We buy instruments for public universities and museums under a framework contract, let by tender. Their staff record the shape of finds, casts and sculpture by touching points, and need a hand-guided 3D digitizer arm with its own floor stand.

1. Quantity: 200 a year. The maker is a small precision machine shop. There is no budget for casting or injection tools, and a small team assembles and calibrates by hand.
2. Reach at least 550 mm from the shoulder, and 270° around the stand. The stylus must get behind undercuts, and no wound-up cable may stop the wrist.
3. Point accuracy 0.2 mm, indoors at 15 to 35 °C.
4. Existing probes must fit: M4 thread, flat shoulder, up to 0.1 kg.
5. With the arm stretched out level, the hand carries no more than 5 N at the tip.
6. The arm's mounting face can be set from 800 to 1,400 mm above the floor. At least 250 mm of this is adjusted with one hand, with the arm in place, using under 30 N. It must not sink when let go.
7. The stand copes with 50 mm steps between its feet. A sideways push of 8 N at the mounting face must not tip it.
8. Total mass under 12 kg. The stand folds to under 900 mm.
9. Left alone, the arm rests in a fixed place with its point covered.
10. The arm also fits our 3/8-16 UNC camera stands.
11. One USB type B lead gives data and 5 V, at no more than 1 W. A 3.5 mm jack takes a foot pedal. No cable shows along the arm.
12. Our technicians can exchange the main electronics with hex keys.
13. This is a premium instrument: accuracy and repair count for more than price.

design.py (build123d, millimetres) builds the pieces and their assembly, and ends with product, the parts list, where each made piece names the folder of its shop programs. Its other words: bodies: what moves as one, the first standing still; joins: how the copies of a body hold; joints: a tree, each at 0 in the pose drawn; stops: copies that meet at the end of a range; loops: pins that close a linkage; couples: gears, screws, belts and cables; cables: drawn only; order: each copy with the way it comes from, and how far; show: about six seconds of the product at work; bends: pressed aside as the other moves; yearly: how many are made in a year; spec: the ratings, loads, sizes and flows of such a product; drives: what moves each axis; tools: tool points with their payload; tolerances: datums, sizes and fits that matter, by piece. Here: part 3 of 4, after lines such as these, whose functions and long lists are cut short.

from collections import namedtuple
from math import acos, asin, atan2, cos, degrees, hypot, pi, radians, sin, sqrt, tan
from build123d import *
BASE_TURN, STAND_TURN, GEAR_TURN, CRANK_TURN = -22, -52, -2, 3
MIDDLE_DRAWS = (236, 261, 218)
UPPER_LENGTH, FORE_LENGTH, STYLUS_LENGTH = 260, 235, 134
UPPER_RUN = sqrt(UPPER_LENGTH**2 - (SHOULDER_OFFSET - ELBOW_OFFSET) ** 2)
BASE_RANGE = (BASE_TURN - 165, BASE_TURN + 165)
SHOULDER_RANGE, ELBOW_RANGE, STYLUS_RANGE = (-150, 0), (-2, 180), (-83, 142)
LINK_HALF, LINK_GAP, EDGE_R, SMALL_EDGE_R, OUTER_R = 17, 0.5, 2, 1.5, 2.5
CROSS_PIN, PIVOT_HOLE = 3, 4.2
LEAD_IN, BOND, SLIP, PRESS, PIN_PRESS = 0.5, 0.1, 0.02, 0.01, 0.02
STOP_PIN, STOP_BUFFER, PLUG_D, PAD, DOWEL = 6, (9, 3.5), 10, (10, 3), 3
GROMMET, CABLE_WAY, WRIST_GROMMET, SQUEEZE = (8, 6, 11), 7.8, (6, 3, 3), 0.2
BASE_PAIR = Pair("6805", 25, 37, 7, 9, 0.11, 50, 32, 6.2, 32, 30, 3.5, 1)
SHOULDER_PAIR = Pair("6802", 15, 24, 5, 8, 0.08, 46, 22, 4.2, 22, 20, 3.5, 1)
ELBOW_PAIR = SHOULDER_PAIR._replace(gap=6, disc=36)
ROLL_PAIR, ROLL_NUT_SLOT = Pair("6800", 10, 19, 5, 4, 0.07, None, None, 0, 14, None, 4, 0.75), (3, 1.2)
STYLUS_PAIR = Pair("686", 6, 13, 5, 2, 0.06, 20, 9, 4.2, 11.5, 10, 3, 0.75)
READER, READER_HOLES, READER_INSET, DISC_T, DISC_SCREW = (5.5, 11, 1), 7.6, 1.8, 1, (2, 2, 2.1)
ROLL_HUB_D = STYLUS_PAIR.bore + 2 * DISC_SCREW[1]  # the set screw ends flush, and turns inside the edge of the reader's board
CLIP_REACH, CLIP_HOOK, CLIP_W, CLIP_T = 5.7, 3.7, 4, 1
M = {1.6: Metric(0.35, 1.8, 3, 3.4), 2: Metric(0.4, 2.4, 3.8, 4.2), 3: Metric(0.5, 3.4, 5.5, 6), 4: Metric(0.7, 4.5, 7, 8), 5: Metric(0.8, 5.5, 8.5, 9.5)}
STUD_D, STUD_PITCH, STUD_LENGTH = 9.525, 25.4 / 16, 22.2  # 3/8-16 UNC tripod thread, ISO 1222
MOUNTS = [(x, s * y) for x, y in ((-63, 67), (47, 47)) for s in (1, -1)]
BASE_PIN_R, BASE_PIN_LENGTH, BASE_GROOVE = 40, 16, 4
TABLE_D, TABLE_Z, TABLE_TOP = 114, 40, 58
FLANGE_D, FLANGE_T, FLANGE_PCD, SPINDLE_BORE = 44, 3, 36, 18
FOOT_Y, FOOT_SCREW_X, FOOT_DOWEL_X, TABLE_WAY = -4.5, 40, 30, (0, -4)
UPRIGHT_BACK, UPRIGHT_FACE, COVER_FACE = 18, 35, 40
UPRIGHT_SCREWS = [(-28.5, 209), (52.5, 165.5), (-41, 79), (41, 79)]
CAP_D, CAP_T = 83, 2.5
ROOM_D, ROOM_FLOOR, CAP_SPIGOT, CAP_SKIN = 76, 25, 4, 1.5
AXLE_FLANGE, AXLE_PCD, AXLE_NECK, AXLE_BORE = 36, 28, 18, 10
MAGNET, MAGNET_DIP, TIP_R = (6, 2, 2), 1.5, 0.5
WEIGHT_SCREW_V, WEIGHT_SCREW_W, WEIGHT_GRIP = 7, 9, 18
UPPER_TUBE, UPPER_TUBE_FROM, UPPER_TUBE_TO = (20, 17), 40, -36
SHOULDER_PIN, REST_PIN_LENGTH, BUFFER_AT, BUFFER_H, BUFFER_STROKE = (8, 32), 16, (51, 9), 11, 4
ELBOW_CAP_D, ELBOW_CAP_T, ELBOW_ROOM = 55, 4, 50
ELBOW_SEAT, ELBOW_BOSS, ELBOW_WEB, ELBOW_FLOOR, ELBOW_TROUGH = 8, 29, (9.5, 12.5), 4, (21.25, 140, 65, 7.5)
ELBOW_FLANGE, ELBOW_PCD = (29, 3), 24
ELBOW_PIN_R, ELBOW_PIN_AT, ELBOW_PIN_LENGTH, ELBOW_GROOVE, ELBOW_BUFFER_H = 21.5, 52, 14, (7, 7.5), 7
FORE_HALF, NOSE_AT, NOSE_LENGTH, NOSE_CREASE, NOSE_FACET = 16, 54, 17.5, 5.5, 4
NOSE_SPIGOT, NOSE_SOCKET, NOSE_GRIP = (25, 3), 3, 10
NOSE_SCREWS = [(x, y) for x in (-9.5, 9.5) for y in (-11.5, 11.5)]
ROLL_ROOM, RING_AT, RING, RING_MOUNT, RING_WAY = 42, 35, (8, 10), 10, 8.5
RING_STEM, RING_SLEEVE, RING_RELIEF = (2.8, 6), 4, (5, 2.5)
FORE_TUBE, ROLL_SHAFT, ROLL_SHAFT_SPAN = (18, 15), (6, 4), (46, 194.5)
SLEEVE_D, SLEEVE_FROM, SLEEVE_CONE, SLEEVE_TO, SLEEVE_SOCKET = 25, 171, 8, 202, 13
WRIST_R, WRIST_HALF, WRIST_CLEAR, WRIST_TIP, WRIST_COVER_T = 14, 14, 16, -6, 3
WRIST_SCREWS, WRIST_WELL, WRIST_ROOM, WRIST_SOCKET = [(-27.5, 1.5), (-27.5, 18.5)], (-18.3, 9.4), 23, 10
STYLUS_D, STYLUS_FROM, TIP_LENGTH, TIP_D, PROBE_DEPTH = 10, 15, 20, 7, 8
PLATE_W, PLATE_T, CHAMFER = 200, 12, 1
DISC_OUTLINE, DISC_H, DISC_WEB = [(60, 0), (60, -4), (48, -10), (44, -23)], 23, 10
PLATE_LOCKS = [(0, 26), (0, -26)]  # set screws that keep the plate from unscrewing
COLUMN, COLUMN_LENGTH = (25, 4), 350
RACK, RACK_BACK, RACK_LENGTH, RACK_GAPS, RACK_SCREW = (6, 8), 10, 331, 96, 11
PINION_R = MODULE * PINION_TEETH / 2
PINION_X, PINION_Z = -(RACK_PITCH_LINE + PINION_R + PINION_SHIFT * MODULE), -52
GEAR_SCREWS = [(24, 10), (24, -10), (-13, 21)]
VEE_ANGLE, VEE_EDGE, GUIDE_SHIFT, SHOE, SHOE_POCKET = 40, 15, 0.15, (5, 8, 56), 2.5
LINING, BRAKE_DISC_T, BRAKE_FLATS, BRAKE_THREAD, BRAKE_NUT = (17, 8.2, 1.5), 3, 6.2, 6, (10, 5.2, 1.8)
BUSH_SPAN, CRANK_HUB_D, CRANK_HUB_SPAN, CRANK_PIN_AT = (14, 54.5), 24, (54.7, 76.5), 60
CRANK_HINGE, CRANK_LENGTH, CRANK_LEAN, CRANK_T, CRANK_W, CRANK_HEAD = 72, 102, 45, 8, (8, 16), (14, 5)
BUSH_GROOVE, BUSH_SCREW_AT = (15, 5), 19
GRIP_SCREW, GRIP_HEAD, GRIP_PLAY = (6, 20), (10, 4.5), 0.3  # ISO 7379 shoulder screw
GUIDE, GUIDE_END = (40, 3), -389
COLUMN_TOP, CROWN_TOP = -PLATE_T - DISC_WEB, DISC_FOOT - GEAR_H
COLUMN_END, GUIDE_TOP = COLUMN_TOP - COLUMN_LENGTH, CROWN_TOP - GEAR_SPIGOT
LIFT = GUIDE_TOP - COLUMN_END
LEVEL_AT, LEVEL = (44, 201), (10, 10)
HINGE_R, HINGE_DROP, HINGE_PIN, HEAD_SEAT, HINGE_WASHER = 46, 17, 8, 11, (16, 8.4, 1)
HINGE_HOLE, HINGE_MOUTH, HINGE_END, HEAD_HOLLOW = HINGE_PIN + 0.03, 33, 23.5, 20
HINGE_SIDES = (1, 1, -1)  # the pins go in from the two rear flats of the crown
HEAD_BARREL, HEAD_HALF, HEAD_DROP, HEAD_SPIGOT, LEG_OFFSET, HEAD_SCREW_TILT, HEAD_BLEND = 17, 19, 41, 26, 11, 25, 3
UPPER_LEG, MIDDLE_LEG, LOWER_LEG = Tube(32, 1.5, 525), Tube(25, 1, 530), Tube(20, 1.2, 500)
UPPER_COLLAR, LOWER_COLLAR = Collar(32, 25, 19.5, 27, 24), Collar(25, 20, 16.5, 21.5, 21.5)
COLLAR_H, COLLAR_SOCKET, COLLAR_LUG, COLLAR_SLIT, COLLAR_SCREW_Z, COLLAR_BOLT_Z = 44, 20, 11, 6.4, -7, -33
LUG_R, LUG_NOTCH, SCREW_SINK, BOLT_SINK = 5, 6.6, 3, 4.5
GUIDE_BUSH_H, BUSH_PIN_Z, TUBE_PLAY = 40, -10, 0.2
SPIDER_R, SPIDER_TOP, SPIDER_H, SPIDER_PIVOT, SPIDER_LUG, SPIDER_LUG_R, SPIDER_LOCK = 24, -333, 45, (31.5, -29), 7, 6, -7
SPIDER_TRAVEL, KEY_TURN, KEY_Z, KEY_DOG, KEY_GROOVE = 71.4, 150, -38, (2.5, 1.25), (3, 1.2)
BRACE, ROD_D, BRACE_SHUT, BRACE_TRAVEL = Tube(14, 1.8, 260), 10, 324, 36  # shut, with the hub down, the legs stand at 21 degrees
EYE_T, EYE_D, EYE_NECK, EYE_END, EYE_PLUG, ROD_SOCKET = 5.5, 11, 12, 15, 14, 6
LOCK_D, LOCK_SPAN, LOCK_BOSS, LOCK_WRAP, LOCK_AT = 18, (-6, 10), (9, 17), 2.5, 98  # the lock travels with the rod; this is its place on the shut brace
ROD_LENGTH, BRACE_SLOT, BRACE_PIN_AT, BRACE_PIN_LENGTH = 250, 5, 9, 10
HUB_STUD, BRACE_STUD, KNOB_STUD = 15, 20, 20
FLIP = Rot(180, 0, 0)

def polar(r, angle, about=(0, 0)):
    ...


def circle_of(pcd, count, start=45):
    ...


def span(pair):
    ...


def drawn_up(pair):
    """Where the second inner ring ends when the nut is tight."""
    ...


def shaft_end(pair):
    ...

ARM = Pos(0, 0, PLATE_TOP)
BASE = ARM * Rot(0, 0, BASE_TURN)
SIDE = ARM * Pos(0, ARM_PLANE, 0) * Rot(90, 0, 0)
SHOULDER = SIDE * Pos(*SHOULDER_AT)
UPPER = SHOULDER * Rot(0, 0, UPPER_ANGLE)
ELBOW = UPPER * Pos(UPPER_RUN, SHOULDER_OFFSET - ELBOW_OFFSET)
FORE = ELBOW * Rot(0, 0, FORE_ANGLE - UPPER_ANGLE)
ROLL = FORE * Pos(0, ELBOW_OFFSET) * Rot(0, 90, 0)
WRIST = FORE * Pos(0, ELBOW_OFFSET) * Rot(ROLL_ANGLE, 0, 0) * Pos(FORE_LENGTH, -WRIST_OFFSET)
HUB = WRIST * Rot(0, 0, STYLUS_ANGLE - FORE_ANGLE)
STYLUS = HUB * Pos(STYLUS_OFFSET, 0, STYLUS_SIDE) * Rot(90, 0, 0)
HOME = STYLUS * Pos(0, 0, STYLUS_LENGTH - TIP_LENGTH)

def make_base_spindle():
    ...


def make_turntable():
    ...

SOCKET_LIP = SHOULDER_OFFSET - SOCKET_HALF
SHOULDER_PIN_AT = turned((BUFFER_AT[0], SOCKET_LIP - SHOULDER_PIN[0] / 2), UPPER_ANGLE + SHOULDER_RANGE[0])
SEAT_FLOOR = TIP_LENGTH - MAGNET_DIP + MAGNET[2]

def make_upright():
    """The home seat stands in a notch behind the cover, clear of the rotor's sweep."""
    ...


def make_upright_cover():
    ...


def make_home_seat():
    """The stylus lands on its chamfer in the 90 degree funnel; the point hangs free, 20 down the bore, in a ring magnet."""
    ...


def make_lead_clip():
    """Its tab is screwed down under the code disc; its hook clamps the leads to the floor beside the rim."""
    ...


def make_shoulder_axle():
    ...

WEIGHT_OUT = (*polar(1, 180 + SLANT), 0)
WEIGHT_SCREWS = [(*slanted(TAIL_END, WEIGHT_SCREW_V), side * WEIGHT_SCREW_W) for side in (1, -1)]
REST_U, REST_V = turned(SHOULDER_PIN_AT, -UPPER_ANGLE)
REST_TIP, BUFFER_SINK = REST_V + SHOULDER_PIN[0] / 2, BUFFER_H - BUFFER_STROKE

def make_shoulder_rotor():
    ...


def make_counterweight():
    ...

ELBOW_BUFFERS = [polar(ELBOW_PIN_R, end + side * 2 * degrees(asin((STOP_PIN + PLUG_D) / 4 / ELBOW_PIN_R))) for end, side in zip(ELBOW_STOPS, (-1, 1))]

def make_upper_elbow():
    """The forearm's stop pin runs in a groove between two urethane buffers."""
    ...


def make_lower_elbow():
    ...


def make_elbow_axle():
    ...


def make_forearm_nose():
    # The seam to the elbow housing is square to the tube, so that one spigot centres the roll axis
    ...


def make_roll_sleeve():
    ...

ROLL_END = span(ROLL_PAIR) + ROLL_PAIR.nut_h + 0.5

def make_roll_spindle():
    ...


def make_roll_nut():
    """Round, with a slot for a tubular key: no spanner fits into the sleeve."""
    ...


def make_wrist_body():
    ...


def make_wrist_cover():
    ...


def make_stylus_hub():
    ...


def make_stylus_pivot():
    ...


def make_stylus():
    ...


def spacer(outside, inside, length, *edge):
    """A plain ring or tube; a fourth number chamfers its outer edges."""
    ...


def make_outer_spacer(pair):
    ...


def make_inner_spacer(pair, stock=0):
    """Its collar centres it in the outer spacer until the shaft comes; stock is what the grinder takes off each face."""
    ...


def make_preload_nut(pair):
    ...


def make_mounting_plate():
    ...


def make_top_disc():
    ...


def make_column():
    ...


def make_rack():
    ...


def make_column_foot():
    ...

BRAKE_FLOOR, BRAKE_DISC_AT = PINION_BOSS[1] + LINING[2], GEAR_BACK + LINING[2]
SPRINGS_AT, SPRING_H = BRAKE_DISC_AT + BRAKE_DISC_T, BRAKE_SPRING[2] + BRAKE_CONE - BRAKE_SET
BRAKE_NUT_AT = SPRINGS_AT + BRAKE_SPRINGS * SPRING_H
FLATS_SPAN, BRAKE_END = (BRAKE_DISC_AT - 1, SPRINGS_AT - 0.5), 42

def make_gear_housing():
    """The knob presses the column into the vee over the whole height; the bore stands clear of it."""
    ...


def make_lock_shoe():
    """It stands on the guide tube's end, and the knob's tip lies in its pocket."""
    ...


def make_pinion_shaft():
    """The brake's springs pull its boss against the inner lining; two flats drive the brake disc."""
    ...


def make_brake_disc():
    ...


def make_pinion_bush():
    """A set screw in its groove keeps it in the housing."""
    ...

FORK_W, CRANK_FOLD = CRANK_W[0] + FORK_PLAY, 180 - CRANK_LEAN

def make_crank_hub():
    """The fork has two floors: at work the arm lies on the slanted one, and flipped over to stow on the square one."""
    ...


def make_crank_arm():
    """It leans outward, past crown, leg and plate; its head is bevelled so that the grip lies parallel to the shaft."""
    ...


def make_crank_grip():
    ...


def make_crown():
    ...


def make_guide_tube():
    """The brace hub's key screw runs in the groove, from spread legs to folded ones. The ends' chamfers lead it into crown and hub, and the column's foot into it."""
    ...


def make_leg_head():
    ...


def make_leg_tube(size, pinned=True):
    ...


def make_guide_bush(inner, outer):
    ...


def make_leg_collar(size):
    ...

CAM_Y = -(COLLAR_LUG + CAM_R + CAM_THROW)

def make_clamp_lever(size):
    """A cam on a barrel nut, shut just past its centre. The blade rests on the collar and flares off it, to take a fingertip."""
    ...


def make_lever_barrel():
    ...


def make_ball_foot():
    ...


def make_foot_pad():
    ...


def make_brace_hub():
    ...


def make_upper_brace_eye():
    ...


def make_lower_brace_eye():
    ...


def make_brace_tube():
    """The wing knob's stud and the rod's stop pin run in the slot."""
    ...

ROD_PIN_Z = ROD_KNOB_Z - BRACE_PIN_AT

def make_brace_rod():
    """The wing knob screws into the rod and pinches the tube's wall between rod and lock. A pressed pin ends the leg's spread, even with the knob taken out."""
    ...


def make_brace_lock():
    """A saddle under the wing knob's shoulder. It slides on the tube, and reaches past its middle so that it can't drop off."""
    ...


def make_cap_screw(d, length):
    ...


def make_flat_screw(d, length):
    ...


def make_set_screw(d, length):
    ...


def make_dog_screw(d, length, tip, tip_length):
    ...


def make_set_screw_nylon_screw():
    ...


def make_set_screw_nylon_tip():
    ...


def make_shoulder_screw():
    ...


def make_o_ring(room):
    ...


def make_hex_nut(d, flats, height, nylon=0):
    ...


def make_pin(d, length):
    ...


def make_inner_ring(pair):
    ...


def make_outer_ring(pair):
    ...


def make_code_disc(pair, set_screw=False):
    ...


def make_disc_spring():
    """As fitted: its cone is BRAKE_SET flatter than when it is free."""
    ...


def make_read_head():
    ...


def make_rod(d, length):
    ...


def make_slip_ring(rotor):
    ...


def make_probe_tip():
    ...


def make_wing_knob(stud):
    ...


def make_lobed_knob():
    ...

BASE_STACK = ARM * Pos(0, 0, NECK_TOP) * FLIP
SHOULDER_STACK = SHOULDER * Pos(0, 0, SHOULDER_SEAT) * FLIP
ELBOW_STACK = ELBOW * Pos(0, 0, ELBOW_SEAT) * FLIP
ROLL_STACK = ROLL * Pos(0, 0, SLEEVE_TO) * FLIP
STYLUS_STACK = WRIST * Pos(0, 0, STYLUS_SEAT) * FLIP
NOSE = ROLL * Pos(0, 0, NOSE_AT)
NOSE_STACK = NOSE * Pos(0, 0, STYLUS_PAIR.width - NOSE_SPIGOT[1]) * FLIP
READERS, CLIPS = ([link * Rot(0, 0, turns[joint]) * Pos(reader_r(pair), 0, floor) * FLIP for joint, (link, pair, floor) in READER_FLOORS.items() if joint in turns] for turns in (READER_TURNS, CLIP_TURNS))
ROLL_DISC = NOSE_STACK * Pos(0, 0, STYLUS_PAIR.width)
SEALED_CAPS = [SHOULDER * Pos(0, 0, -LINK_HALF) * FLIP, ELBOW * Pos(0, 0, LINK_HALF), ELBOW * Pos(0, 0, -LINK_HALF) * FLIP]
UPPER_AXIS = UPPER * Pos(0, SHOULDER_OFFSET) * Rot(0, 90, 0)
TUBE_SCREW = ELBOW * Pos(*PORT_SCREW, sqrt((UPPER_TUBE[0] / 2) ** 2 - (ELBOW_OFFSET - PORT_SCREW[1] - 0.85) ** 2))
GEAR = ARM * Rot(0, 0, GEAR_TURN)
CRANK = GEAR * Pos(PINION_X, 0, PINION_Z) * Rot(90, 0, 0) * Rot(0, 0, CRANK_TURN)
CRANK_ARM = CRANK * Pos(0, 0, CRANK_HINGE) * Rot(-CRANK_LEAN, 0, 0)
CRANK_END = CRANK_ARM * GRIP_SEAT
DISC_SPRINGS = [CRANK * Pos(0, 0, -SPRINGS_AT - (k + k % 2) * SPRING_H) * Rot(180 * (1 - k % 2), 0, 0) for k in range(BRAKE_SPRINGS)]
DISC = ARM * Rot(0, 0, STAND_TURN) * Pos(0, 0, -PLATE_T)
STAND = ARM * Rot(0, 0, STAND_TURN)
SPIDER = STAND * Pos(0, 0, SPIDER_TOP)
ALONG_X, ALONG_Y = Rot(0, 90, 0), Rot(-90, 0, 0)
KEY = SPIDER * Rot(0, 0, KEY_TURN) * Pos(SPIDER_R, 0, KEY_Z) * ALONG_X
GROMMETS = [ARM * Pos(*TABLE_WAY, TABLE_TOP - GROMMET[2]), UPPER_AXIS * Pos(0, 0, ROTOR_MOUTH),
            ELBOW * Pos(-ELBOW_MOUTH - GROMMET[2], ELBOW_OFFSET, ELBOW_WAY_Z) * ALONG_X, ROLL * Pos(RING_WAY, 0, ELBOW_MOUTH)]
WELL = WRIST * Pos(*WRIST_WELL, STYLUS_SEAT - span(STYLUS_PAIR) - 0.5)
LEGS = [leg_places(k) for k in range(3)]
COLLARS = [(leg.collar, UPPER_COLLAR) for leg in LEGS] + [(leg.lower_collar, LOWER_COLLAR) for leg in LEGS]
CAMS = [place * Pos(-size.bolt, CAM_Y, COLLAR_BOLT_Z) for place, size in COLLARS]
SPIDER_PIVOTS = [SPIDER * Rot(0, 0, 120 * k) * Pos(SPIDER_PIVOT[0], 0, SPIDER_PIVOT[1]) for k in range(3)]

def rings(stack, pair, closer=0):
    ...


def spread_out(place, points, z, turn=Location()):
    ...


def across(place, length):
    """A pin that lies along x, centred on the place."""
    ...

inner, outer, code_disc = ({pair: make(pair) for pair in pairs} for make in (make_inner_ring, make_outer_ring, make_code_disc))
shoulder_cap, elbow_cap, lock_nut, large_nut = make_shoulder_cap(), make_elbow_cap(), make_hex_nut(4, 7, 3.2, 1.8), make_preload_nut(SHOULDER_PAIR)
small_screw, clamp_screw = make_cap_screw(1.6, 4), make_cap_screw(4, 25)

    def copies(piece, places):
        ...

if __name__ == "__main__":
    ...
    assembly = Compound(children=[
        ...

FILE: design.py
        BASE_STACK * Pos(0, 0, drawn_up(BASE_PAIR)) * code_disc[BASE_PAIR],  # Base encoder disc-1
        BASE_STACK * Pos(0, 0, drawn_up(BASE_PAIR) + BASE_PAIR.hub) * make_preload_nut(BASE_PAIR),  # Base nut-1
        BASE_STACK * make_base_spindle(),  # Base spindle-1
        *copies(make_flat_screw(3, 8), spread_out(BASE_STACK, circle_of(FLANGE_PCD, 4), -1)),  # Spindle screw
        *copies(make_read_head(), READERS),  # Encoder reader
        *copies(small_screw, [place * Pos(0, side * READER_HOLES / 2, READER[2]) for place in READERS for side in (1, -1)]),  # Reader screw
        *copies(make_lead_clip(), CLIPS),  # Lead clip
        *copies(small_screw, [place * Pos(0, 0, CLIP_T) for place in CLIPS]),  # Lead clip screw
        ARM * Pos(0, 0, TABLE_Z) * make_turntable(),  # Turntable-1
        ARM * Pos(0, -BASE_PIN_R, TABLE_Z - BASE_GROOVE) * make_pin(STOP_PIN, BASE_PIN_LENGTH),  # Base stop pin-1
        ARM * Pos(0, -BASE_PIN_R, TABLE_Z) * FLIP * spacer(STOP_BUFFER[0], STOP_PIN - SQUEEZE, STOP_BUFFER[1]),  # Base buffer-1
        *copies(spacer(*GROMMET), GROMMETS),  # Cable grommet
        *copies(make_pin(DOWEL, 12), [ARM * Pos(side * FOOT_DOWEL_X, FOOT_Y, TABLE_TOP - 6) for side in (1, -1)]),  # Foot dowel
        *copies(make_cap_screw(5, 16), [ARM * Pos(side * FOOT_SCREW_X, FOOT_Y, TABLE_TOP - 7) * FLIP for side in (1, -1)]),  # Foot screw
        SIDE * make_upright(),  # Upright-1
        SIDE * make_upright_cover(),  # Upright cover-1
        *copies(make_cap_screw(3, 8), spread_out(SIDE, UPRIGHT_SCREWS, COVER_FACE - 3)),  # Upright cover screw
        SHOULDER * Pos(0, 0, COVER_FACE - CAP_T) * shoulder_cap,  # Shoulder cap-1
        SEALED_CAPS[0] * shoulder_cap,  # Shoulder cap-2
        SEALED_CAPS[0] * Pos(0, 0, -CAP_SPIGOT / 2) * make_o_ring(ROOM_D),  # Shoulder O-ring-1
        SHOULDER * Pos(*SHOULDER_PIN_AT, UPRIGHT_FACE - SHOULDER_PIN[1]) * make_pin(*SHOULDER_PIN),  # Shoulder stop pin-1
        UPPER * Pos(REST_U, REST_TIP, BUFFER_AT[1]) * ALONG_Y * make_pin(STOP_PIN, REST_PIN_LENGTH),  # Shoulder rest pin-1
        UPPER * Pos(BUFFER_AT[0], SOCKET_LIP - BUFFER_STROKE, BUFFER_AT[1]) * ALONG_Y * make_rod(PLUG_D, BUFFER_H),  # Shoulder buffer-1
        HOME * make_home_seat(),  # Home seat-1
        HOME * Pos(0, 0, SEAT_FLOOR - MAGNET[2]) * spacer(*MAGNET),  # Home magnet-1
        SHOULDER_STACK * make_shoulder_axle(),  # Shoulder axle-1
        *copies(make_cap_screw(3, 8), spread_out(SHOULDER, circle_of(AXLE_PCD, 4), ROOM_FLOOR + FLANGE_T)),  # Shoulder axle screw
        *copies(inner[SHOULDER_PAIR], rings(SHOULDER_STACK, SHOULDER_PAIR, SHOULDER_PAIR.step)),  # Shoulder bearing inner
        *copies(outer[SHOULDER_PAIR], rings(SHOULDER_STACK, SHOULDER_PAIR)),  # Shoulder bearing outer
        SHOULDER_STACK * Pos(0, 0, SHOULDER_PAIR.width) * make_inner_spacer(SHOULDER_PAIR),  # Shoulder inner spacer-1
        SHOULDER_STACK * Pos(0, 0, SHOULDER_PAIR.width) * make_outer_spacer(SHOULDER_PAIR),  # Shoulder outer spacer-1
        SHOULDER_STACK * Pos(0, 0, drawn_up(SHOULDER_PAIR)) * code_disc[SHOULDER_PAIR],  # Shoulder encoder disc-1
        SHOULDER_STACK * Pos(0, 0, drawn_up(SHOULDER_PAIR) + SHOULDER_PAIR.hub) * large_nut,  # Shoulder nut-1
        UPPER * make_shoulder_rotor(),  # Shoulder rotor-1
        UPPER * make_counterweight(),  # Counterweight-1
        *copies(make_cap_screw(5, 30), [UPPER * Location(Plane(p, z_dir=WEIGHT_OUT)) * Pos(0, 0, WEIGHT_GRIP) for p in WEIGHT_SCREWS]),  # Counterweight screw
        UPPER_AXIS * Pos(0, 0, UPPER_TUBE_FROM) * spacer(*UPPER_TUBE, UPPER_RUN + UPPER_TUBE_TO - UPPER_TUBE_FROM, LEAD_IN),  # Upper arm tube-1
        ELBOW * make_upper_elbow(),  # Upper elbow housing-1
        TUBE_SCREW * make_set_screw_nylon_screw(),  # Tube set screw-1
        TUBE_SCREW * make_set_screw_nylon_tip(),  # Tube set screw tip-1
        *copies(elbow_cap, SEALED_CAPS[1:]),  # Elbow cap
        *copies(make_o_ring(ELBOW_ROOM), [place * Pos(0, 0, -CAP_SPIGOT / 2) for place in SEALED_CAPS[1:]]),  # Elbow O-ring
        ELBOW_STACK * make_elbow_axle(),  # Elbow axle-1
        *copies(make_cap_screw(2, 6), spread_out(ELBOW, circle_of(ELBOW_PCD, 4), ELBOW_WEB[1] + ELBOW_FLANGE[1])),  # Elbow axle screw

        *copies(inner[ELBOW_PAIR], rings(ELBOW_STACK, ELBOW_PAIR, ELBOW_PAIR.step)),  # Elbow bearing inner
        *copies(outer[ELBOW_PAIR], rings(ELBOW_STACK, ELBOW_PAIR)),  # Elbow bearing outer
        ELBOW_STACK * Pos(0, 0, ELBOW_PAIR.width) * make_inner_spacer(ELBOW_PAIR),  # Elbow inner spacer-1
        ELBOW_STACK * Pos(0, 0, ELBOW_PAIR.width) * make_outer_spacer(ELBOW_PAIR),  # Elbow outer spacer-1
        ELBOW_STACK * Pos(0, 0, drawn_up(ELBOW_PAIR)) * code_disc[ELBOW_PAIR],  # Elbow encoder disc-1
        ELBOW_STACK * Pos(0, 0, drawn_up(ELBOW_PAIR) + ELBOW_PAIR.hub) * large_nut,  # Elbow nut-1
        FORE * make_lower_elbow(),  # Lower elbow housing-1
        FORE * Pos(*polar(ELBOW_PIN_R, ELBOW_PIN_AT), ELBOW_SEAT - span(ELBOW_PAIR)) * make_pin(STOP_PIN, ELBOW_PIN_LENGTH),  # Elbow stop pin-1
        *copies(make_rod(PLUG_D, ELBOW_BUFFER_H), spread_out(ELBOW, ELBOW_BUFFERS, LINK_GAP + ELBOW_GROOVE[1], FLIP)),  # Elbow buffer
        ROLL * Pos(0, 0, RING_AT) * spacer(RING_MOUNT, RING[0] - SQUEEZE, ROLL_ROOM - RING_AT),  # Slip ring mount-1
        ROLL * Pos(0, 0, RING_AT) * make_slip_ring(rotor=False),  # Slip ring stator-1
        ROLL * Pos(0, 0, RING_AT) * make_slip_ring(rotor=True),  # Slip ring rotor-1
        ROLL * Pos(0, 0, ROLL_SHAFT_SPAN[0]) * spacer(ROLL_SHAFT[1] + SQUEEZE, RING_STEM[0] - SQUEEZE, RING_SLEEVE),  # Slip ring coupling-1
        NOSE * make_forearm_nose(),  # Forearm nose-1
        *copies(make_cap_screw(2, 16), spread_out(NOSE, NOSE_SCREWS, NOSE_GRIP)),  # Nose screw
        NOSE_STACK * inner[STYLUS_PAIR],  # Nose bearing inner-1
        NOSE_STACK * outer[STYLUS_PAIR],  # Nose bearing outer-1
        ROLL_DISC * make_code_disc(STYLUS_PAIR, set_screw=True),  # Roll encoder disc-1
        ROLL_DISC * Pos((SLIP - ROLL_SHAFT[0]) / 2 - DISC_SCREW[1], 0, DISC_SCREW[2]) * Rot(0, -90, 0) * make_set_screw(*DISC_SCREW[:2]),  # Roll disc screw-1
        NOSE * Pos(0, 0, NOSE_SOCKET) * spacer(*FORE_TUBE, SLEEVE_FROM + SLEEVE_SOCKET - NOSE_AT - NOSE_SOCKET, LEAD_IN),  # Forearm tube-1
        ROLL * Pos(0, 0, ROLL_SHAFT_SPAN[0]) * spacer(ROLL_SHAFT[0] - SLIP, ROLL_SHAFT[1], ROLL_SHAFT_SPAN[1] - ROLL_SHAFT_SPAN[0], LEAD_IN),  # Roll shaft-1
        ROLL * Pos(0, 0, SLEEVE_FROM) * make_roll_sleeve(),  # Roll sleeve-1
        *copies(make_inner_ring(ROLL_PAIR), rings(ROLL_STACK, ROLL_PAIR, ROLL_PAIR.step)),  # Roll bearing inner
        *copies(make_outer_ring(ROLL_PAIR), rings(ROLL_STACK, ROLL_PAIR)),  # Roll bearing outer
        ROLL_STACK * Pos(0, 0, ROLL_PAIR.width) * make_inner_spacer(ROLL_PAIR),  # Roll inner spacer-1
        ROLL_STACK * Pos(0, 0, ROLL_PAIR.width) * make_outer_spacer(ROLL_PAIR),  # Roll outer spacer-1
        ROLL_STACK * make_roll_spindle(),  # Roll spindle-1
        ROLL_STACK * Pos(0, 0, drawn_up(ROLL_PAIR)) * make_roll_nut(),  # Roll nut-1
        WRIST * make_wrist_body(),  # Wrist body-1
        WELL * spacer(*WRIST_GROMMET),  # Wrist grommet-1
        WRIST * Pos(0, 0, -WRIST_HALF) * make_wrist_cover(),  # Wrist cover-1
        *copies(make_cap_screw(2, 6), spread_out(WRIST, WRIST_SCREWS, 2 - WRIST_HALF - WRIST_COVER_T, FLIP)),  # Wrist cover screw
        *copies(inner[STYLUS_PAIR], rings(STYLUS_STACK, STYLUS_PAIR, STYLUS_PAIR.step)),  # Stylus bearing inner
        *copies(outer[STYLUS_PAIR], rings(STYLUS_STACK, STYLUS_PAIR)),  # Stylus bearing outer
        STYLUS_STACK * Pos(0, 0, STYLUS_PAIR.width) * make_inner_spacer(STYLUS_PAIR),  # Stylus inner spacer-1
        STYLUS_STACK * Pos(0, 0, STYLUS_PAIR.width) * make_outer_spacer(STYLUS_PAIR),  # Stylus outer spacer-1
        STYLUS_STACK * Pos(0, 0, drawn_up(STYLUS_PAIR)) * code_disc[STYLUS_PAIR],  # Stylus encoder disc-1
        STYLUS_STACK * Pos(0, 0, drawn_up(STYLUS_PAIR) + STYLUS_PAIR.hub) * make_hex_nut(STYLUS_PAIR.bore, STYLUS_PAIR.flats, STYLUS_PAIR.nut_h),  # Stylus nut-1
        STYLUS_STACK * make_stylus_pivot(),  # Stylus pivot-1
        HUB * make_stylus_hub(),  # Stylus hub-1
        STYLUS * Pos(0, 0, STYLUS_FROM) * make_stylus(),  # Stylus-1
        STYLUS * Pos(0, 0, STYLUS_LENGTH - TIP_LENGTH) * make_probe_tip(),  # Probe tip-1
        BASE * make_mounting_plate(),  # Mounting plate-1
        *copies(make_cap_screw(5, 16), spread_out(BASE, MOUNTS, 5.5 - PLATE_T, FLIP)),  # Plate screw
        ARM * Pos(0, 0, -0.5 - STUD_LENGTH) * make_rod(STUD_D, STUD_LENGTH),  # Tripod stud-1
        DISC * make_top_disc(),  # Top disc-1
        DISC * Pos(COLUMN[0] / 2 + 10, 0, -(DISC_H + DISC_WEB) / 2) * ALONG_X * make_set_screw(5, 10),  # Disc set screw-1
        *copies(make_set_screw(4, 6), spread_out(GEAR, PLATE_LOCKS, -PLATE_T - 6, FLIP)),  # Plate lock screw
        GEAR * Pos(0, 0, COLUMN_TOP) * make_column(),  # Column-1
        GEAR * Pos(-RACK_BACK, 0, COLUMN_END) * make_rack(),  # Rack-1
        GEAR * Pos(-RACK_BACK - RACK[0], 0, COLUMN_END + RACK_SCREW) * Rot(0, -90, 0) * make_flat_screw(3, 20),  # Rack screw-1
        GEAR * Pos(0, 0, COLUMN_END) * make_column_foot(),  # Column foot-1
        GEAR * Pos(0, 0, CROWN_TOP) * make_gear_housing(),  # Gear housing-1
        *copies(make_cap_screw(4, 30), spread_out(GEAR, GEAR_SCREWS, CROWN_TOP + 22)),  # Gear housing screw
        GEAR * Pos(COLUMN[0] / 2, 0, GUIDE_TOP) * make_lock_shoe(),  # Column lock shoe-1
        GEAR * Pos(COLUMN[0] / 2 + SHOE[0] - SHOE_POCKET + KNOB_STUD, 0, PINION_Z) * ALONG_X * make_lobed_knob(),  # Column lock knob-1
        CRANK * make_pinion_shaft(),  # Pinion shaft-1
        *copies(spacer(*LINING), [CRANK * Pos(0, 0, -z) for z in (BRAKE_FLOOR, BRAKE_DISC_AT)]),  # Brake lining
        CRANK * Pos(0, 0, -SPRINGS_AT) * make_brake_disc(),  # Brake disc-1
        *copies(make_disc_spring(), DISC_SPRINGS),  # Brake spring
        CRANK * Pos(0, 0, -BRAKE_NUT_AT) * FLIP * make_hex_nut(BRAKE_THREAD, *BRAKE_NUT),  # Brake nut-1
        CRANK * make_pinion_bush(),  # Pinion bush-1
        GEAR * Pos(PINION_X, -BUSH_SCREW_AT, PINION_Z + BUSH_GROOVE[0] / 2 + 8) * make_set_screw(4, 8),  # Bush set screw-1
        CRANK * make_crank_hub(),  # Crank hub-1
        *copies(make_pin(CROSS_PIN, 20), [across(CRANK * Pos(0, 0, z), 20) for z in (CRANK_PIN_AT, CRANK_HINGE)]),  # Crank pin
        CRANK_ARM * make_crank_arm(),  # Crank arm-1
        CRANK_END * Pos(0, 0, GRIP_PLAY / 2) * make_crank_grip(),  # Crank grip-1
        CRANK_END * make_shoulder_screw(),  # Grip screw-1
        STAND * Pos(0, 0, CROWN_TOP) * make_crown(),  # Crown-1
        STAND * Pos(*polar(*LEVEL_AT), CROWN_TOP - 3) * make_pin(*LEVEL),  # Spirit level-1
        STAND * Rot(0, 0, KEY_TURN) * Pos(0, 0, GUIDE_TOP) * make_guide_tube(),  # Guide tube-1
        SPIDER * make_brace_hub(),  # Brace hub-1
        KEY * make_dog_screw(4, 5, *KEY_DOG),  # Hub key screw-1
        SPIDER * Pos(-GUIDE[0] / 2 - HUB_STUD, 0, SPIDER_LOCK) * Rot(0, -90, 0) * Rot(0, 0, 90) * make_wing_knob(HUB_STUD),  # Hub wing knob-1
        *copies(make_cap_screw(4, 20), [place * ALONG_Y * Pos(0, 0, SPIDER_LUG) for place in SPIDER_PIVOTS]),  # Hub pivot screw
        *copies(lock_nut, [place * ALONG_Y * FLIP * Pos(0, 0, SPIDER_LUG) for place in SPIDER_PIVOTS]),  # Hub pivot nut
        *copies(make_leg_head(), [leg.hinge for leg in LEGS]),  # Leg head
        *copies(spacer(*HINGE_WASHER), [leg.hinge * Rot(-90 * side, 0, 0) * Pos(0, 0, HEAD_HALF) for leg in LEGS for side in (1, -1)]),  # Leg hinge washer
        *copies(make_pin(HINGE_PIN, 50), [leg.hinge * Rot(-90 * side, 0, 0) * Pos(0, 0, -HINGE_END) for leg, side in zip(LEGS, HINGE_SIDES)]),  # Leg hinge pin
        *copies(make_cap_screw(5, 12), [leg.hinge * Rot(0, 90 + HEAD_SCREW_TILT, 0) * Pos(0, 0, HINGE_PIN / 2 + 12) for leg in LEGS]),  # Leg head screw
        *copies(make_leg_tube(UPPER_LEG, pinned=False), [leg.upper for leg in LEGS]),  # Upper leg tube
        *copies(make_leg_tube(MIDDLE_LEG), [leg.middle for leg in LEGS]),  # Middle leg tube
        *copies(make_leg_tube(LOWER_LEG), [leg.lower for leg in LEGS]),  # Lower leg tube
        *copies(make_guide_bush(MIDDLE_LEG, UPPER_LEG), [leg.middle for leg in LEGS]),  # Middle guide bush
        *copies(make_guide_bush(LOWER_LEG, MIDDLE_LEG), [leg.lower for leg in LEGS]),  # Lower guide bush
        *copies(make_pin(CROSS_PIN, 28), [across(leg.middle * Pos(0, 0, BUSH_PIN_Z), 28) for leg in LEGS]),  # Middle bush pin
        *copies(make_pin(CROSS_PIN, 22), [across(leg.lower * Pos(0, 0, BUSH_PIN_Z), 22) for leg in LEGS]),  # Lower bush pin
        *copies(make_leg_collar(UPPER_COLLAR), [leg.collar for leg in LEGS]),  # Upper leg collar
        *copies(make_leg_collar(LOWER_COLLAR), [leg.lower_collar for leg in LEGS]),  # Lower leg collar
        *copies(clamp_screw, [place * Pos(-size.screw, COLLAR_LUG - SCREW_SINK, COLLAR_SCREW_Z) * ALONG_Y for place, size in COLLARS]),  # Collar screw
        *copies(lock_nut, [place * Pos(-size.screw, -COLLAR_LUG, COLLAR_SCREW_Z) * ALONG_Y * FLIP for place, size in COLLARS]),  # Collar nut
        *copies(make_clamp_lever(UPPER_COLLAR), CAMS[:3]),  # Upper clamp lever
        *copies(make_clamp_lever(LOWER_COLLAR), CAMS[3:]),  # Lower clamp lever
        *copies(make_lever_barrel(), CAMS),  # Lever barrel
        *copies(clamp_screw, [cam * Pos(0, COLLAR_LUG - BOLT_SINK - CAM_Y, 0) * ALONG_Y for cam in CAMS]),  # Lever screw
        *copies(make_ball_foot(), [leg.ball for leg in LEGS]),  # Ball foot
        *copies(make_foot_pad(), [leg.ball for leg in LEGS]),  # Foot pad
        *copies(make_upper_brace_eye(), [leg.brace for leg in LEGS]),  # Upper brace eye
        *copies(make_brace_tube(), [leg.brace * Pos(0, 0, -EYE_END) for leg in LEGS]),  # Brace tube
        *copies(make_brace_lock(), [leg.lock for leg in LEGS]),  # Brace lock
        *copies(make_pin(CROSS_PIN, BRACE_PIN_LENGTH), [leg.eye * Pos(0, BRACE.d / 2 - BRACE_PIN_LENGTH, EYE_END + ROD_PIN_Z) * ALONG_Y for leg in LEGS]),  # Brace stop pin
        *copies(make_wing_knob(BRACE_STUD), [leg.lock * Pos(0, LOCK_BOSS[1], 0) * ALONG_Y * Rot(0, 0, 40) for leg in LEGS]),  # Brace wing knob
        *copies(make_brace_rod(), [leg.eye * Pos(0, 0, EYE_END) for leg in LEGS]),  # Brace rod
        *copies(make_lower_brace_eye(), [leg.eye * FLIP for leg in LEGS]),  # Lower brace eye
    ])

# ---- Pieces
ALU, STAINLESS, STEEL, TOUGH_STEEL = "aluminium 6061-T6", "stainless steel 303", "free-cutting steel 11SMnPb30", "alloy steel 42CrMo4"
BRASS, ACETAL, PHENOLIC = "brass C360", "acetal (POM)", "phenolic laminate"
YELLOW, BLACK, ANODISED, PLASTIC = "#fff200 paint", "#1c1c1e paint", "black anodised", "black plastic"


def made(material, finish, *names, **more):
    return {name: {"folder": name.lower().replace(" ", "_"), "material": material, "finish": finish, **more} for name in names}


def bought(what, *names, **more):
    return {name: {"bought": what, **more} for name in names}


def thread(male, d, pitch, start, end):
    return [{"male": male, "d": d, "pitch": pitch, "from": [0, 0, start], "to": [0, 0, end]}]


def nut_thread(pair):
    return thread(False, pair.bore, pair.pitch, 0, pair.nut_h)


def shaft_thread(pair, end):
    return thread(True, pair.bore, pair.pitch, end - pair.nut_h - 1.5, end)


DISC_THREAD = [{"male": False, "d": DISC_SCREW[0], "pitch": M[DISC_SCREW[0]].pitch, "from": [-ROLL_HUB_D / 2, 0, DISC_SCREW[2]], "to": [-STYLUS_PAIR.bore / 2, 0, DISC_SCREW[2]]}]
PAIRS = {"Base": BASE_PAIR, "Shoulder": SHOULDER_PAIR, "Elbow": ELBOW_PAIR, "Roll": ROLL_PAIR, "Stylus": STYLUS_PAIR}
DARK, HARDENED, SILICONE, URETHANE = ({"finish": "blackened steel"}, {"material": "hardened steel, 60 HRC", "finish": "ground steel"},
                                      {"material": "silicone", "finish": "black rubber"}, {"material": "rubber", "finish": "black rubber"})
pieces = {
    **made(ALU, YELLOW, "Turntable", "Upright", "Upright cover", "Shoulder cap", "Shoulder rotor", "Upper elbow housing", "Lower elbow housing", "Elbow cap", "Forearm nose", "Wrist body", "Wrist cover", "Stylus hub"),
    **made(ALU, BLACK, "Base housing", "Mounting plate", "Top disc", "Gear housing", "Crank arm", "Crown", "Brace hub", "Leg head", "Upper leg collar", "Lower leg collar", "Ball foot"),
    **made(ALU, ANODISED, "Roll sleeve", "Stylus", "Column", "Guide tube", "Upper leg tube", "Middle leg tube", "Lower leg tube", "Brace rod", "Brace tube"),
    **made(ALU, "aluminium", "Crank hub", "Upper brace eye", "Lower brace eye", "Brace lock"),
    **made(STAINLESS, "stainless steel", *[f"{joint} {side} spacer" for joint in PAIRS for side in ("inner", "outer")], "Lever barrel", "Brake disc"),
    **made(STAINLESS, "stainless steel", "Base spindle", threads=shaft_thread(BASE_PAIR, shaft_end(BASE_PAIR))),
    **made(STAINLESS, "stainless steel", "Shoulder axle", threads=shaft_thread(SHOULDER_PAIR, shaft_end(SHOULDER_PAIR))),
    **made(STAINLESS, "stainless steel", "Elbow axle", threads=shaft_thread(ELBOW_PAIR, shaft_end(ELBOW_PAIR))),
    **made(STAINLESS, "stainless steel", "Roll spindle", threads=shaft_thread(ROLL_PAIR, ROLL_END)),
    **made(TOUGH_STEEL, "blackened steel", "Stylus pivot", threads=shaft_thread(STYLUS_PAIR, shaft_end(STYLUS_PAIR))),
    **made(STEEL, "blackened steel", "Base nut", threads=nut_thread(BASE_PAIR)),
    **made(STEEL, "blackened steel", "Shoulder nut", "Elbow nut", folder="shoulder_nut", threads=nut_thread(SHOULDER_PAIR)),
    **made(STEEL, "blackened steel", "Roll nut", threads=nut_thread(ROLL_PAIR)),
    **made(PHENOLIC, PLASTIC, "Home seat"),
    **made(BRASS, "brass", "Column lock shoe"),
    **made(TOUGH_STEEL, "blackened steel", "Rack"),
    **made(TOUGH_STEEL, "blackened steel", "Pinion shaft", threads=thread(True, BRAKE_THREAD, 1, -BRAKE_END, -FLATS_SPAN[1] - 1.5)),
    **made("mild steel S235", BLACK, "Counterweight"),
    **made("aluminium 5052-H32", BLACK, "Bottom cover"),
    **made(ACETAL, PLASTIC, "Column foot", "Pinion bush", "Crank grip", "Middle guide bush", "Lower guide bush"),
    **made("PA12", PLASTIC, "Upper clamp lever", "Lower clamp lever", "Lead clip"),
    **made("rubber NR", "black rubber", "Foot pad"),
    **made("FR4", "green", "Main board"),
    **{f"{joint} bearing {ring}": {"bought": f"BEARING {pair.bearing}"} for joint, pair in (*PAIRS.items(), ("Nose", STYLUS_PAIR)) for ring in ("inner", "outer")},
    **{f"{joint} encoder disc": {"bought": f"optical encoder code disc {pair.disc} on a {hub} hub, bore {pair.bore}, {lines} lines and index", "material": "aluminium", "finish": "chrome", "grams": grams, **more}
       for joint, pair, hub, lines, grams, more in (("Base", BASE_PAIR, "plain", 1800, 6, {}), ("Shoulder", SHOULDER_PAIR, "plain", 1650, 5, {}), ("Elbow", ELBOW_PAIR, "plain", 1270, 4, {}),
                                                    ("Roll", STYLUS_PAIR, "set screw", 640, 1, {"threads": DISC_THREAD}), ("Stylus", STYLUS_PAIR, "plain", 640, 1, {}))},
    **bought("reflective optical encoder read head, incremental with index, 0.08 mm line pitch, 16 x interpolation, 3.3 V 20 mA, with lead", "Encoder reader", material="FR4", finish="green plastic", grams=0.2),
    **bought("capsule slip ring 8 x 10, 6 ways, 1 A, gold contacts", "Slip ring stator", "Slip ring rotor", material="PBT", finish=PLASTIC, grams=1),
    **bought("carbon fibre tube 20 x 17, ground, cut to length and chamfered", "Upper arm tube", material="carbon fibre", finish="#101012 plastic", grams=25),
    **bought("carbon fibre tube 18 x 15, ground, cut to length and chamfered", "Forearm tube", material="carbon fibre", finish="#101012 plastic", grams=15),
    **bought("hollow precision shaft 6 f7 x 4, stainless, cut to length and chamfered", "Roll shaft", material="stainless steel", finish="ground steel", grams=18),
    **bought("measuring probe point tip M4 x 20, hardened steel", "Probe tip", material="steel", finish="stainless steel", grams=3, threads=thread(True, 4, 0.7, 0, -6)),
    **bought("USB type B board socket, right angle, 5 V 1.5 A", "USB socket", material="steel", finish="zinc steel", grams=4),
    **bought("3.5 mm stereo board jack", "Pedal jack", material="PBT", finish=PLASTIC, grams=2),
    **bought("tactile switch 6 x 6, right angle, 12 V 50 mA", "Home button", material="PA6", finish=PLASTIC, grams=0.5),
    **bought("JST SH board header, 5 ways, 1 A", "Lead socket", material="PA6", finish="white plastic", grams=0.1),
    **bought("JST SH keyed crimp plug, 5 ways, 1 A", "Lead plug", material="PBT", finish="white plastic", grams=0.1),
    **bought("JST SH board header, 2 ways, 1 A", "Lamp socket", material="PA6", finish="white plastic", grams=0.06),
    **bought("JST SH keyed crimp plug, 2 ways, 1 A", "Lamp plug", material="PBT", finish="white plastic", grams=0.05),
    **bought("LED 3", "Status lamp", finish="dark green plastic"),
    **bought("ring magnet 6 x 2 x 2, magnetised along, neodymium", "Home magnet", material="neodymium magnet", finish="nickel", grams=0.38),
    **bought("FOOT 10x3", "Rubber pad"),
    **bought("ORING 73x1.5", "Shoulder O-ring"),
    **bought("ORING 47x1.5", "Elbow O-ring"),
    **bought("urethane rubber tube 9 x 5.8, cut to 3.5", "Base buffer", grams=0.2, **URETHANE),
    **bought("urethane rubber rod 10, 90 Shore A, cut to 11", "Shoulder buffer", grams=1, **URETHANE),
    **bought("urethane rubber rod 10, 90 Shore A, cut to 7", "Elbow buffer", grams=0.6, **URETHANE),
    **bought("silicone sleeve 8 x 6, cut to 11", "Cable grommet", grams=0.3, **SILICONE),
    **bought("silicone sleeve 6 x 3, cut to 3", "Wrist grommet", grams=0.1, **SILICONE),
    **bought("silicone tube 10 x 7.8, cut to 7", "Slip ring mount", grams=0.3, **SILICONE),
    **bought("silicone tube 4.2 x 2.6, cut to 4", "Slip ring coupling", grams=0.05, **SILICONE),
    **bought("friction washer 17 x 8.2 x 1.5, moulded brake lining", "Brake lining", material="friction lining", finish="dark grey plastic", grams=0.5),
    **bought("disc spring DIN 2093 B, 12.5 x 6.2 x 0.5, 293 N", "Brake spring", material="spring steel 51CrV4", grams=0.36, flexible=True, **DARK),
    **bought("plastic washer M8, 8.4 x 16 x 1, thin, nylon", "Leg hinge washer", material="pa66", finish=PLASTIC, grams=0.17),
    **bought("shoulder screw 6 x 20, M5, ISO 7379, 12.9, thread lock", "Grip screw", material="alloy steel 12.9", grams=8.2, threads=thread(True, 5, 0.8, -2.4, -9.5), **DARK),
    **bought("set screw with nylon tip M4 x 6, socket 2", "Tube set screw", material="steel, 45H", grams=0.3, threads=thread(True, 4, 0.7, 1, 6), **DARK),
    **bought("set screw with nylon tip M4 x 6, socket 2", "Tube set screw tip", material="pa66", finish="white nylon", grams=0.007),
    **bought("set screw with dog point M4 x 5, ISO 4028, thread lock", "Hub key screw", material="steel", grams=0.3, threads=thread(True, 4, 0.7, 0, KEY_DOG[1] - 5), **DARK),
    **bought("hardened dowel pin 3 m6 x 20, steel, ISO 8734", "Crank pin", grams=1.1, **HARDENED),
    **bought("hardened dowel pin 6 m6 x 16, steel, ISO 8734", "Shoulder rest pin", grams=3.5, **HARDENED),
    **bought("hardened dowel pin 8 m6 x 32, steel, ISO 8734", "Shoulder stop pin", grams=12.5, **HARDENED),
    **bought("bullseye spirit level 10 x 10", "Spirit level", material="acrylic", finish=PLASTIC, grams=1),
    **bought("threaded stud 3/8-16 UNC x 7/8, thread lock", "Tripod stud", material="steel", finish="zinc steel", grams=10, threads=thread(True, STUD_D, STUD_PITCH, 0, STUD_LENGTH)),
    **bought("lobed knob 22 with stud M5 x 20", "Column lock knob", material="PA6", finish=PLASTIC, grams=11, threads=thread(True, 5, 0.8, 0, -KNOB_STUD)),
    **bought("wing knob 30 with stud M4 x 15", "Hub wing knob", material="PA6", finish=PLASTIC, grams=4, threads=thread(True, 4, 0.7, 0, -HUB_STUD)),
    **bought("wing knob 30 with stud M4 x 20", "Brace wing knob", material="PA6", finish=PLASTIC, grams=4.4, threads=thread(True, 4, 0.7, 0, -BRACE_STUD)),
    **bought("ISO4762 M1.6x4", "Reader screw", "Lead clip screw"),
    **bought("ISO4762 M2x6", "Elbow axle screw", "Wrist cover screw", **DARK),
    **bought("ISO4762 M2x16", "Nose screw", **DARK),
    **bought("ISO4762 M3x8", "Upright cover screw", "Shoulder axle screw", **DARK),
    **bought("ISO4762 M4x20", "Hub pivot screw"),
    **bought("ISO4762 M4x25", "Collar screw", **DARK),
    **bought("ISO4762 M4x25", "Lever screw"),
    **bought("ISO4762 M4x30", "Gear housing screw", **DARK),
    **bought("ISO4762 M5x12", "Leg head screw"),
    **bought("ISO4762 M5x16", "Foot screw", "Plate screw", **DARK),
    **bought("ISO4762 M5x30", "Counterweight screw", **DARK),
    **bought("ISO7380 M3x6", "Bottom cover screw", "Board screw"),
    **bought("ISO10642 M3x8", "Spindle screw"),
    **bought("ISO10642 M3x20", "Rack screw"),
    **bought("ISO4026 M2x2", "Roll disc screw", **DARK),
    **bought("ISO4026 M4x6", "Plate lock screw", **DARK),
    **bought("ISO4026 M4x8", "Bush set screw", **DARK),
    **bought("ISO4026 M5x10", "Disc set screw", **DARK),
    **bought("ISO10511 M4", "Hub pivot nut", "Collar nut", **DARK),
    **bought("ISO7040 M6", "Brake nut", **DARK),
    **bought("ISO4035 M6x0.75", "Stylus nut"),
    **bought("ISO2338 3x12", "Foot dowel"),
    **bought("ISO2338 3x10", "Brace stop pin"),
    **bought("ISO2338 3x22", "Lower bush pin"),
    **bought("ISO2338 3x28", "Middle bush pin"),
    **bought("ISO2338 6x14", "Elbow stop pin"),
    **bought("ISO2338 6x16", "Base stop pin"),
    **bought("ISO2338 8x50", "Leg hinge pin", **DARK),
}


def each(name, *numbers):
    return [f"{name}-{n}" for n in numbers]


def nth(n, *names):
    return [f"{name}-{n}" for name in names]


def one(*names):
    return nth(1, *names)


def point(place, x=0, y=0, z=0):
    return [round(v, 3) for v in (place * Pos(x, y, z)).position]


def way(place, x=0, y=0, z=1):
    return [round(v, 6) for v in ((place * Pos(x, y, z)).position - place.position).normalized()]


def reader(n):
    return [f"Encoder reader-{n}", *each("Reader screw", 2 * n - 1, 2 * n)]


def clip(n):
    return nth(n, "Lead clip", "Lead clip screw")


# ---- What moves as one
LEG_NUMBERS, LEAD_NUMBERS = (1, 2, 3), (1, 2, 3, 4, 5)
SOLDERED = one("USB socket", "Pedal jack", "Home button", "Lamp socket") + each("Lead socket", *LEAD_NUMBERS)
PLUGS = one("Lamp plug") + each("Lead plug", *LEAD_NUMBERS)
bodies = {
    "stand": [],
    "column": one("Column", "Rack", "Rack screw", "Column foot", "Top disc", "Disc set screw", "Tripod stud", "Mounting plate", "Base housing", "Bottom cover", "Main board", "Status lamp", "Base outer spacer")
    + [copy for name in ("Plate screw", "Bottom cover screw", "Rubber pad", "Board screw") for copy in each(name, 1, 2, 3, 4)]
    + SOLDERED + PLUGS + each("Base bearing outer", 1, 2) + each("Plate lock screw", 1, 2) + reader(1),
    "upright": one("Turntable", "Base spindle", "Base inner spacer", "Base encoder disc", "Base nut", "Base stop pin", "Base buffer", "Upright", "Upright cover", "Shoulder cap", "Home seat", "Home magnet",
                   "Shoulder stop pin", "Cable grommet", "Shoulder axle", "Shoulder inner spacer", "Shoulder encoder disc", "Shoulder nut")
    + [copy for name in ("Base bearing inner", "Foot dowel", "Foot screw", "Shoulder bearing inner") for copy in each(name, 1, 2)]
    + [copy for name in ("Spindle screw", "Upright cover screw", "Shoulder axle screw") for copy in each(name, 1, 2, 3, 4)],
    "upper arm": one("Shoulder rotor", "Shoulder outer spacer", "Shoulder rest pin", "Shoulder buffer", "Shoulder O-ring", "Counterweight", "Upper arm tube", "Upper elbow housing", "Tube set screw", "Tube set screw tip",
                     "Elbow cap", "Elbow O-ring", "Elbow axle", "Elbow inner spacer", "Elbow encoder disc", "Elbow nut") + ["Shoulder cap-2"] + each("Cable grommet", 2, 3)
    + [copy for name in ("Shoulder bearing outer", "Counterweight screw", "Elbow bearing inner", "Elbow buffer") for copy in each(name, 1, 2)] + each("Elbow axle screw", 1, 2, 3, 4) + reader(2) + clip(1),
    "forearm": one("Lower elbow housing", "Elbow outer spacer", "Elbow stop pin", "Slip ring mount", "Slip ring stator", "Forearm nose", "Nose bearing outer", "Forearm tube", "Roll sleeve", "Roll outer spacer")
    + nth(2, "Elbow cap", "Elbow O-ring") + ["Cable grommet-4"] + each("Elbow bearing outer", 1, 2) + each("Roll bearing outer", 1, 2) + each("Nose screw", 1, 2, 3, 4) + reader(3) + reader(4) + clip(2),
    "wrist": one("Wrist body", "Wrist grommet", "Wrist cover", "Roll spindle", "Roll inner spacer", "Roll nut", "Roll shaft", "Nose bearing inner", "Roll encoder disc", "Roll disc screw", "Slip ring rotor",
                 "Slip ring coupling", "Stylus outer spacer")
    + [copy for name in ("Roll bearing inner", "Stylus bearing outer", "Wrist cover screw") for copy in each(name, 1, 2)] + reader(5),
    "stylus": one("Stylus hub", "Stylus pivot", "Stylus inner spacer", "Stylus encoder disc", "Stylus nut", "Stylus", "Probe tip") + each("Stylus bearing inner", 1, 2),
    "pinion": one("Pinion shaft", "Brake disc", "Brake nut", "Crank hub") + each("Crank pin", 1, 2) + each("Brake spring", 1, 2, 3),
    "crank arm": one("Crank arm", "Grip screw"),
    "crank grip": one("Crank grip"),
    "brace hub": one("Brace hub", "Hub key screw", "Hub wing knob") + each("Hub pivot screw", *LEG_NUMBERS) + each("Hub pivot nut", *LEG_NUMBERS),
}
for n in LEG_NUMBERS:
    fittings = ("Collar screw", "Collar nut", "Lever barrel", "Lever screw")
    bodies |= {
        f"leg {n}": nth(n, "Leg head", "Leg hinge pin", "Leg head screw", "Upper leg tube", "Upper leg collar", *fittings) + each("Leg hinge washer", 2 * n - 1, 2 * n),
        f"middle leg {n}": nth(n, "Middle leg tube", "Middle guide bush", "Middle bush pin", "Lower leg collar") + nth(n + 3, *fittings),
        f"lower leg {n}": nth(n, "Lower leg tube", "Lower guide bush", "Lower bush pin", "Ball foot", "Foot pad"),
        f"upper lever {n}": nth(n, "Upper clamp lever"),
        f"lower lever {n}": nth(n, "Lower clamp lever"),
        f"brace tube {n}": nth(n, "Upper brace eye", "Brace tube"),
        f"brace rod {n}": nth(n, "Brace rod", "Lower brace eye", "Brace lock", "Brace stop pin", "Brace wing knob"),
    }

# The outer rings are a light press, with retaining compound; the inner rings slide on their shafts, and the nuts clamp them.
# The preload nuts, the set screws and the lever screws go in with thread lock, which is no join of its own here
# The front shoulder cap is bonded into the cover and comes off with it; the other three caps hold on their O-rings and pull off.
# Slip ring, roll disc and roll reader come off in that order once the nose is unscrewed.
HOUSINGS = {"Base": "Base housing", "Shoulder": "Shoulder rotor", "Elbow": "Lower elbow housing", "Roll": "Roll sleeve", "Stylus": "Wrist body"}

joins = [
    *[[f"{joint} bearing outer-{n}", f"{housing}-1", "press"] for joint, housing in HOUSINGS.items() for n in (1, 2)],
    *[[*one(a, b), "press"] for a, b in (("Nose bearing outer", "Forearm nose"), ("Base stop pin", "Turntable"), ("Base buffer", "Base stop pin"), ("Shoulder stop pin", "Upright"), ("Shoulder rest pin", "Shoulder rotor"),
                                         ("Elbow stop pin", "Lower elbow housing"), ("Stylus pivot", "Stylus hub"), ("Slip ring mount", "Lower elbow housing"), ("Slip ring stator", "Slip ring mount"),
                                         ("Slip ring coupling", "Slip ring rotor"), ("Slip ring coupling", "Roll shaft"), ("Wrist grommet", "Wrist body"))],
    *[[*one(a, b), "glue"] for a, b in (("Upper arm tube", "Shoulder rotor"), ("Upper arm tube", "Upper elbow housing"), ("Forearm tube", "Forearm nose"), ("Forearm tube", "Roll sleeve"), ("Roll shaft", "Roll spindle"),
                                        ("Roll spindle", "Wrist body"), ("Nose bearing inner", "Roll shaft"), ("Stylus", "Stylus hub"), ("Shoulder cap", "Upright cover"),
                                        ("Shoulder buffer", "Shoulder rotor"), ("Home seat", "Upright"), ("Home magnet", "Home seat"), ("Status lamp", "Base housing"),
                                        ("Rack", "Column"), ("Column", "Top disc"), ("Guide tube", "Crown"), ("Spirit level", "Crown"))],
    *[[ring, part, "press"] for ring, *parts in (("Shoulder O-ring-1", "Shoulder cap-2", "Shoulder rotor-1"), one("Elbow O-ring", "Elbow cap", "Upper elbow housing"), ("Elbow O-ring-2", "Elbow cap-2", "Lower elbow housing-1"))
      for part in parts],
    *[[buffer, "Upper elbow housing-1", "press"] for buffer in each("Elbow buffer", 1, 2)],
    *[[f"Cable grommet-{n}", part, "press"] for n, part in enumerate(one("Turntable", "Shoulder rotor", "Upper elbow housing", "Lower elbow housing"), 1)],
    *[[lining, "Gear housing-1", "glue"] for lining in each("Brake lining", 1, 2)],
    *[[dowel, "Upright-1", "press"] for dowel in each("Foot dowel", 1, 2)],
    *[[pin, "Crank hub-1", "press"] for pin in each("Crank pin", 1, 2)],
    *[[pad, "Bottom cover-1", "glue"] for pad in each("Rubber pad", 1, 2, 3, 4)],
    *[[socket, "Main board-1", "solder"] for socket in SOLDERED],
    *[[plug, plug.replace("plug", "socket"), "press"] for plug in PLUGS],  # the plugs hold by their own friction ramps
    *[[f"{a}-{n}", f"{b}-{n}", how] for n in LEG_NUMBERS for a, b, how in (
        ("Upper leg tube", "Leg head", "glue"), ("Upper leg collar", "Upper leg tube", "clamp"), ("Lower leg collar", "Middle leg tube", "clamp"), ("Middle bush pin", "Middle leg tube", "press"),
        ("Lower bush pin", "Lower leg tube", "press"), ("Ball foot", "Lower leg tube", "glue"), ("Foot pad", "Ball foot", "glue"), ("Upper brace eye", "Brace tube", "glue"), ("Lower brace eye", "Brace rod", "glue"),
        ("Brace stop pin", "Brace rod", "press"))],
]

# ---- Joints: five sensed axes, then the stand's settings
# The knobs are drawn tight and have no joints of their own; each is slackened before its slide moves
# The stylus is lifted straight out of its seat before the arm moves; the elbow reaches its shut stop with the stylus turned aside.
# The leg and brace hinges turn only as far as hub and braces let them; the leg tubes can also spin in open clamps
# An open lever can swivel a little about its screw, which a key turns to set the clamp; both are listed with the leg
# Each lever screw is set half a turn past touch: the shut cam pulls 300 N, the clamp holds 170 N, and a fingertip opens it with 19 N.
LIFTED_OUT = {"elbow": 100}
TURN_LIFT = radians(PINION_R)
joints = [
    {"name": "base", "type": "hinge", "on": "column", "moves": "upright", "at": point(ARM, z=TABLE_Z), "axis": way(ARM), "range": BASE_RANGE},
    {"name": "shoulder", "type": "hinge", "on": "upright", "moves": "upper arm", "at": point(SHOULDER), "axis": way(SIDE), "range": SHOULDER_RANGE, "after": LIFTED_OUT, "holds_by": "hand"},
    {"name": "elbow", "type": "hinge", "on": "upper arm", "moves": "forearm", "at": point(ELBOW), "axis": way(SIDE), "range": ELBOW_RANGE, "after": {"stylus": 90}, "holds_by": "hand"},
    {"name": "roll", "type": "hinge", "on": "forearm", "moves": "wrist", "at": point(ROLL_STACK), "axis": way(ROLL), "after": LIFTED_OUT, "holds_by": "hand"},
    {"name": "stylus", "type": "hinge", "on": "wrist", "moves": "stylus", "at": point(WRIST), "axis": way(WRIST), "range": STYLUS_RANGE, "after": LIFTED_OUT, "holds_by": "hand"},
    {"name": "crank", "type": "hinge", "on": "stand", "moves": "pinion", "at": point(CRANK), "axis": way(CRANK), "range": [0, round(LIFT / TURN_LIFT, 1)], "holds_by": ["Brake disc-1", "Brake lining-2"]},
    {"name": "crank fold", "type": "hinge", "on": "pinion", "moves": "crank arm", "at": point(CRANK, z=CRANK_HINGE), "axis": way(CRANK, -1, 0, 0), "range": [0, CRANK_FOLD], "after": {"crank": 90 - CRANK_TURN},
     "holds_by": "hand"},
    {"name": "crank grip", "type": "hinge", "on": "crank arm", "moves": "crank grip", "at": point(CRANK_END), "axis": way(CRANK)},
    {"name": "fold", "type": "slide", "on": "stand", "moves": "brace hub", "at": point(SPIDER), "axis": way(ARM), "range": [0, SPIDER_TRAVEL], "holds_by": one("Hub wing knob", "Guide tube"), "lifted": True,
     "after": {f"brace length {n}": BRACE_TRAVEL - leg.opened for n, leg in zip(LEG_NUMBERS, LEGS)}},
    {"name": "column", "type": "slide", "on": "stand", "moves": "column", "at": point(ARM, z=PINION_Z), "axis": way(ARM), "range": [0, LIFT], "holds_by": one("Column lock shoe", "Column")},
]
stops = [
    *[{"joint": "base", "at": end, "between": one("Base buffer", "Base housing")} for end in BASE_RANGE],
    *[{"joint": "shoulder", "at": end, "between": one(part, "Shoulder stop pin")} for end, part in zip(SHOULDER_RANGE, ("Shoulder rotor", "Shoulder rest pin"))],
    *[{"joint": "elbow", "at": end, "between": ["Elbow stop pin-1", f"Elbow buffer-{n}"]} for n, end in enumerate(ELBOW_RANGE, 1)],
    *[{"joint": "stylus", "at": end, "between": one("Stylus hub", "Wrist body")} for end in STYLUS_RANGE],
    *[{"joint": "crank fold", "at": end, "between": one("Crank arm", "Crank hub")} for end in (0, CRANK_FOLD)],
    *[{"joint": "fold", "at": end, "between": one("Hub key screw", "Guide tube")} for end in (0, SPIDER_TRAVEL)],
    {"joint": "column", "at": 0, "between": one("Top disc", "Gear housing")},
    {"joint": "column", "at": LIFT, "between": one("Column foot", "Gear housing")},
]
loops = []
for n, leg in zip(LEG_NUMBERS, LEGS):
    out, sideways = way(leg.hinge, z=-1), way(leg.hinge, 0, -1, 0)
    middle_out = MIDDLE_LEG.length - COLLAR_H - GUIDE_BUSH_H - MIDDLE_DRAWS[n - 1]
    lower_out = LOWER_LEG.length - (COLLAR_H - COLLAR_SOCKET) - GUIDE_BUSH_H - leg.draw
    slides = (("middle leg", "leg", "Middle leg tube", "Upper leg collar", [-MIDDLE_DRAWS[n - 1], middle_out], "Lower leg collar", "Middle guide bush", "upper lever"),
              ("lower leg", "middle leg", "Lower leg tube", "Lower leg collar", [-leg.draw, lower_out], "Ball foot", "Lower guide bush", "lower lever"))
    joints += [
        {"name": f"leg {n}", "type": "hinge", "on": "stand", "moves": f"leg {n}", "at": point(leg.hinge), "axis": sideways},
        {"name": f"brace {n}", "type": "hinge", "on": "brace hub", "moves": f"brace tube {n}", "at": point(leg.brace), "axis": sideways},
        {"name": f"brace length {n}", "type": "slide", "on": f"brace tube {n}", "moves": f"brace rod {n}", "at": point(leg.brace, z=-LOCK_AT), "axis": way(leg.brace, z=-1), "range": [-leg.opened, BRACE_TRAVEL - leg.opened],
         "holds_by": nth(n, "Brace lock", "Brace tube"), "lifted": True},
    ]
    loops.append({"between": [f"brace rod {n}", f"leg {n}"], "at": point(leg.eye), "axis": sideways})
    stops += [{"joint": f"brace length {n}", "at": end - leg.opened, "between": nth(n, part, "Brace tube")} for end, part in ((0, "Brace wing knob"), (BRACE_TRAVEL, "Brace stop pin"))]
    for cam, (name, carrier, slider, collar, ends, shut, drawn, lever) in zip((CAMS[n - 1], CAMS[n + 2]), slides):
        joints += [{"name": f"{lever} {n}", "type": "hinge", "on": f"{carrier} {n}", "moves": f"{lever} {n}", "at": point(cam), "axis": out, "range": [0, 100],
                    "holds_by": nth(n, collar.replace("leg collar", "clamp lever"), collar)},
                   {"name": f"{name} {n}", "type": "slide", "on": f"{carrier} {n}", "moves": f"{name} {n}", "at": point(leg.collar), "axis": out, "range": ends, "after": {f"{lever} {n}": 90},
                    "holds_by": [f"{collar}-{n}", f"{slider}-{n}"], "lifted": True}]
        stops += [{"joint": f"{name} {n}", "at": end, "between": [f"{part}-{n}", f"{collar}-{n}"]} for end, part in zip(ends, (shut, drawn))]


# ---- Order of assembly
def put(copies, coming=None, travel=30):
    step = {"put": [copies] if isinstance(copies, str) else list(copies)}
    return step | {"from": coming, "travel": travel} if coming else step


def group(name, *steps):
    return {"group": name, "steps": list(steps)}


def bearing(joint, n):
    return [f"{joint} bearing inner-{n}", f"{joint} bearing outer-{n}"]
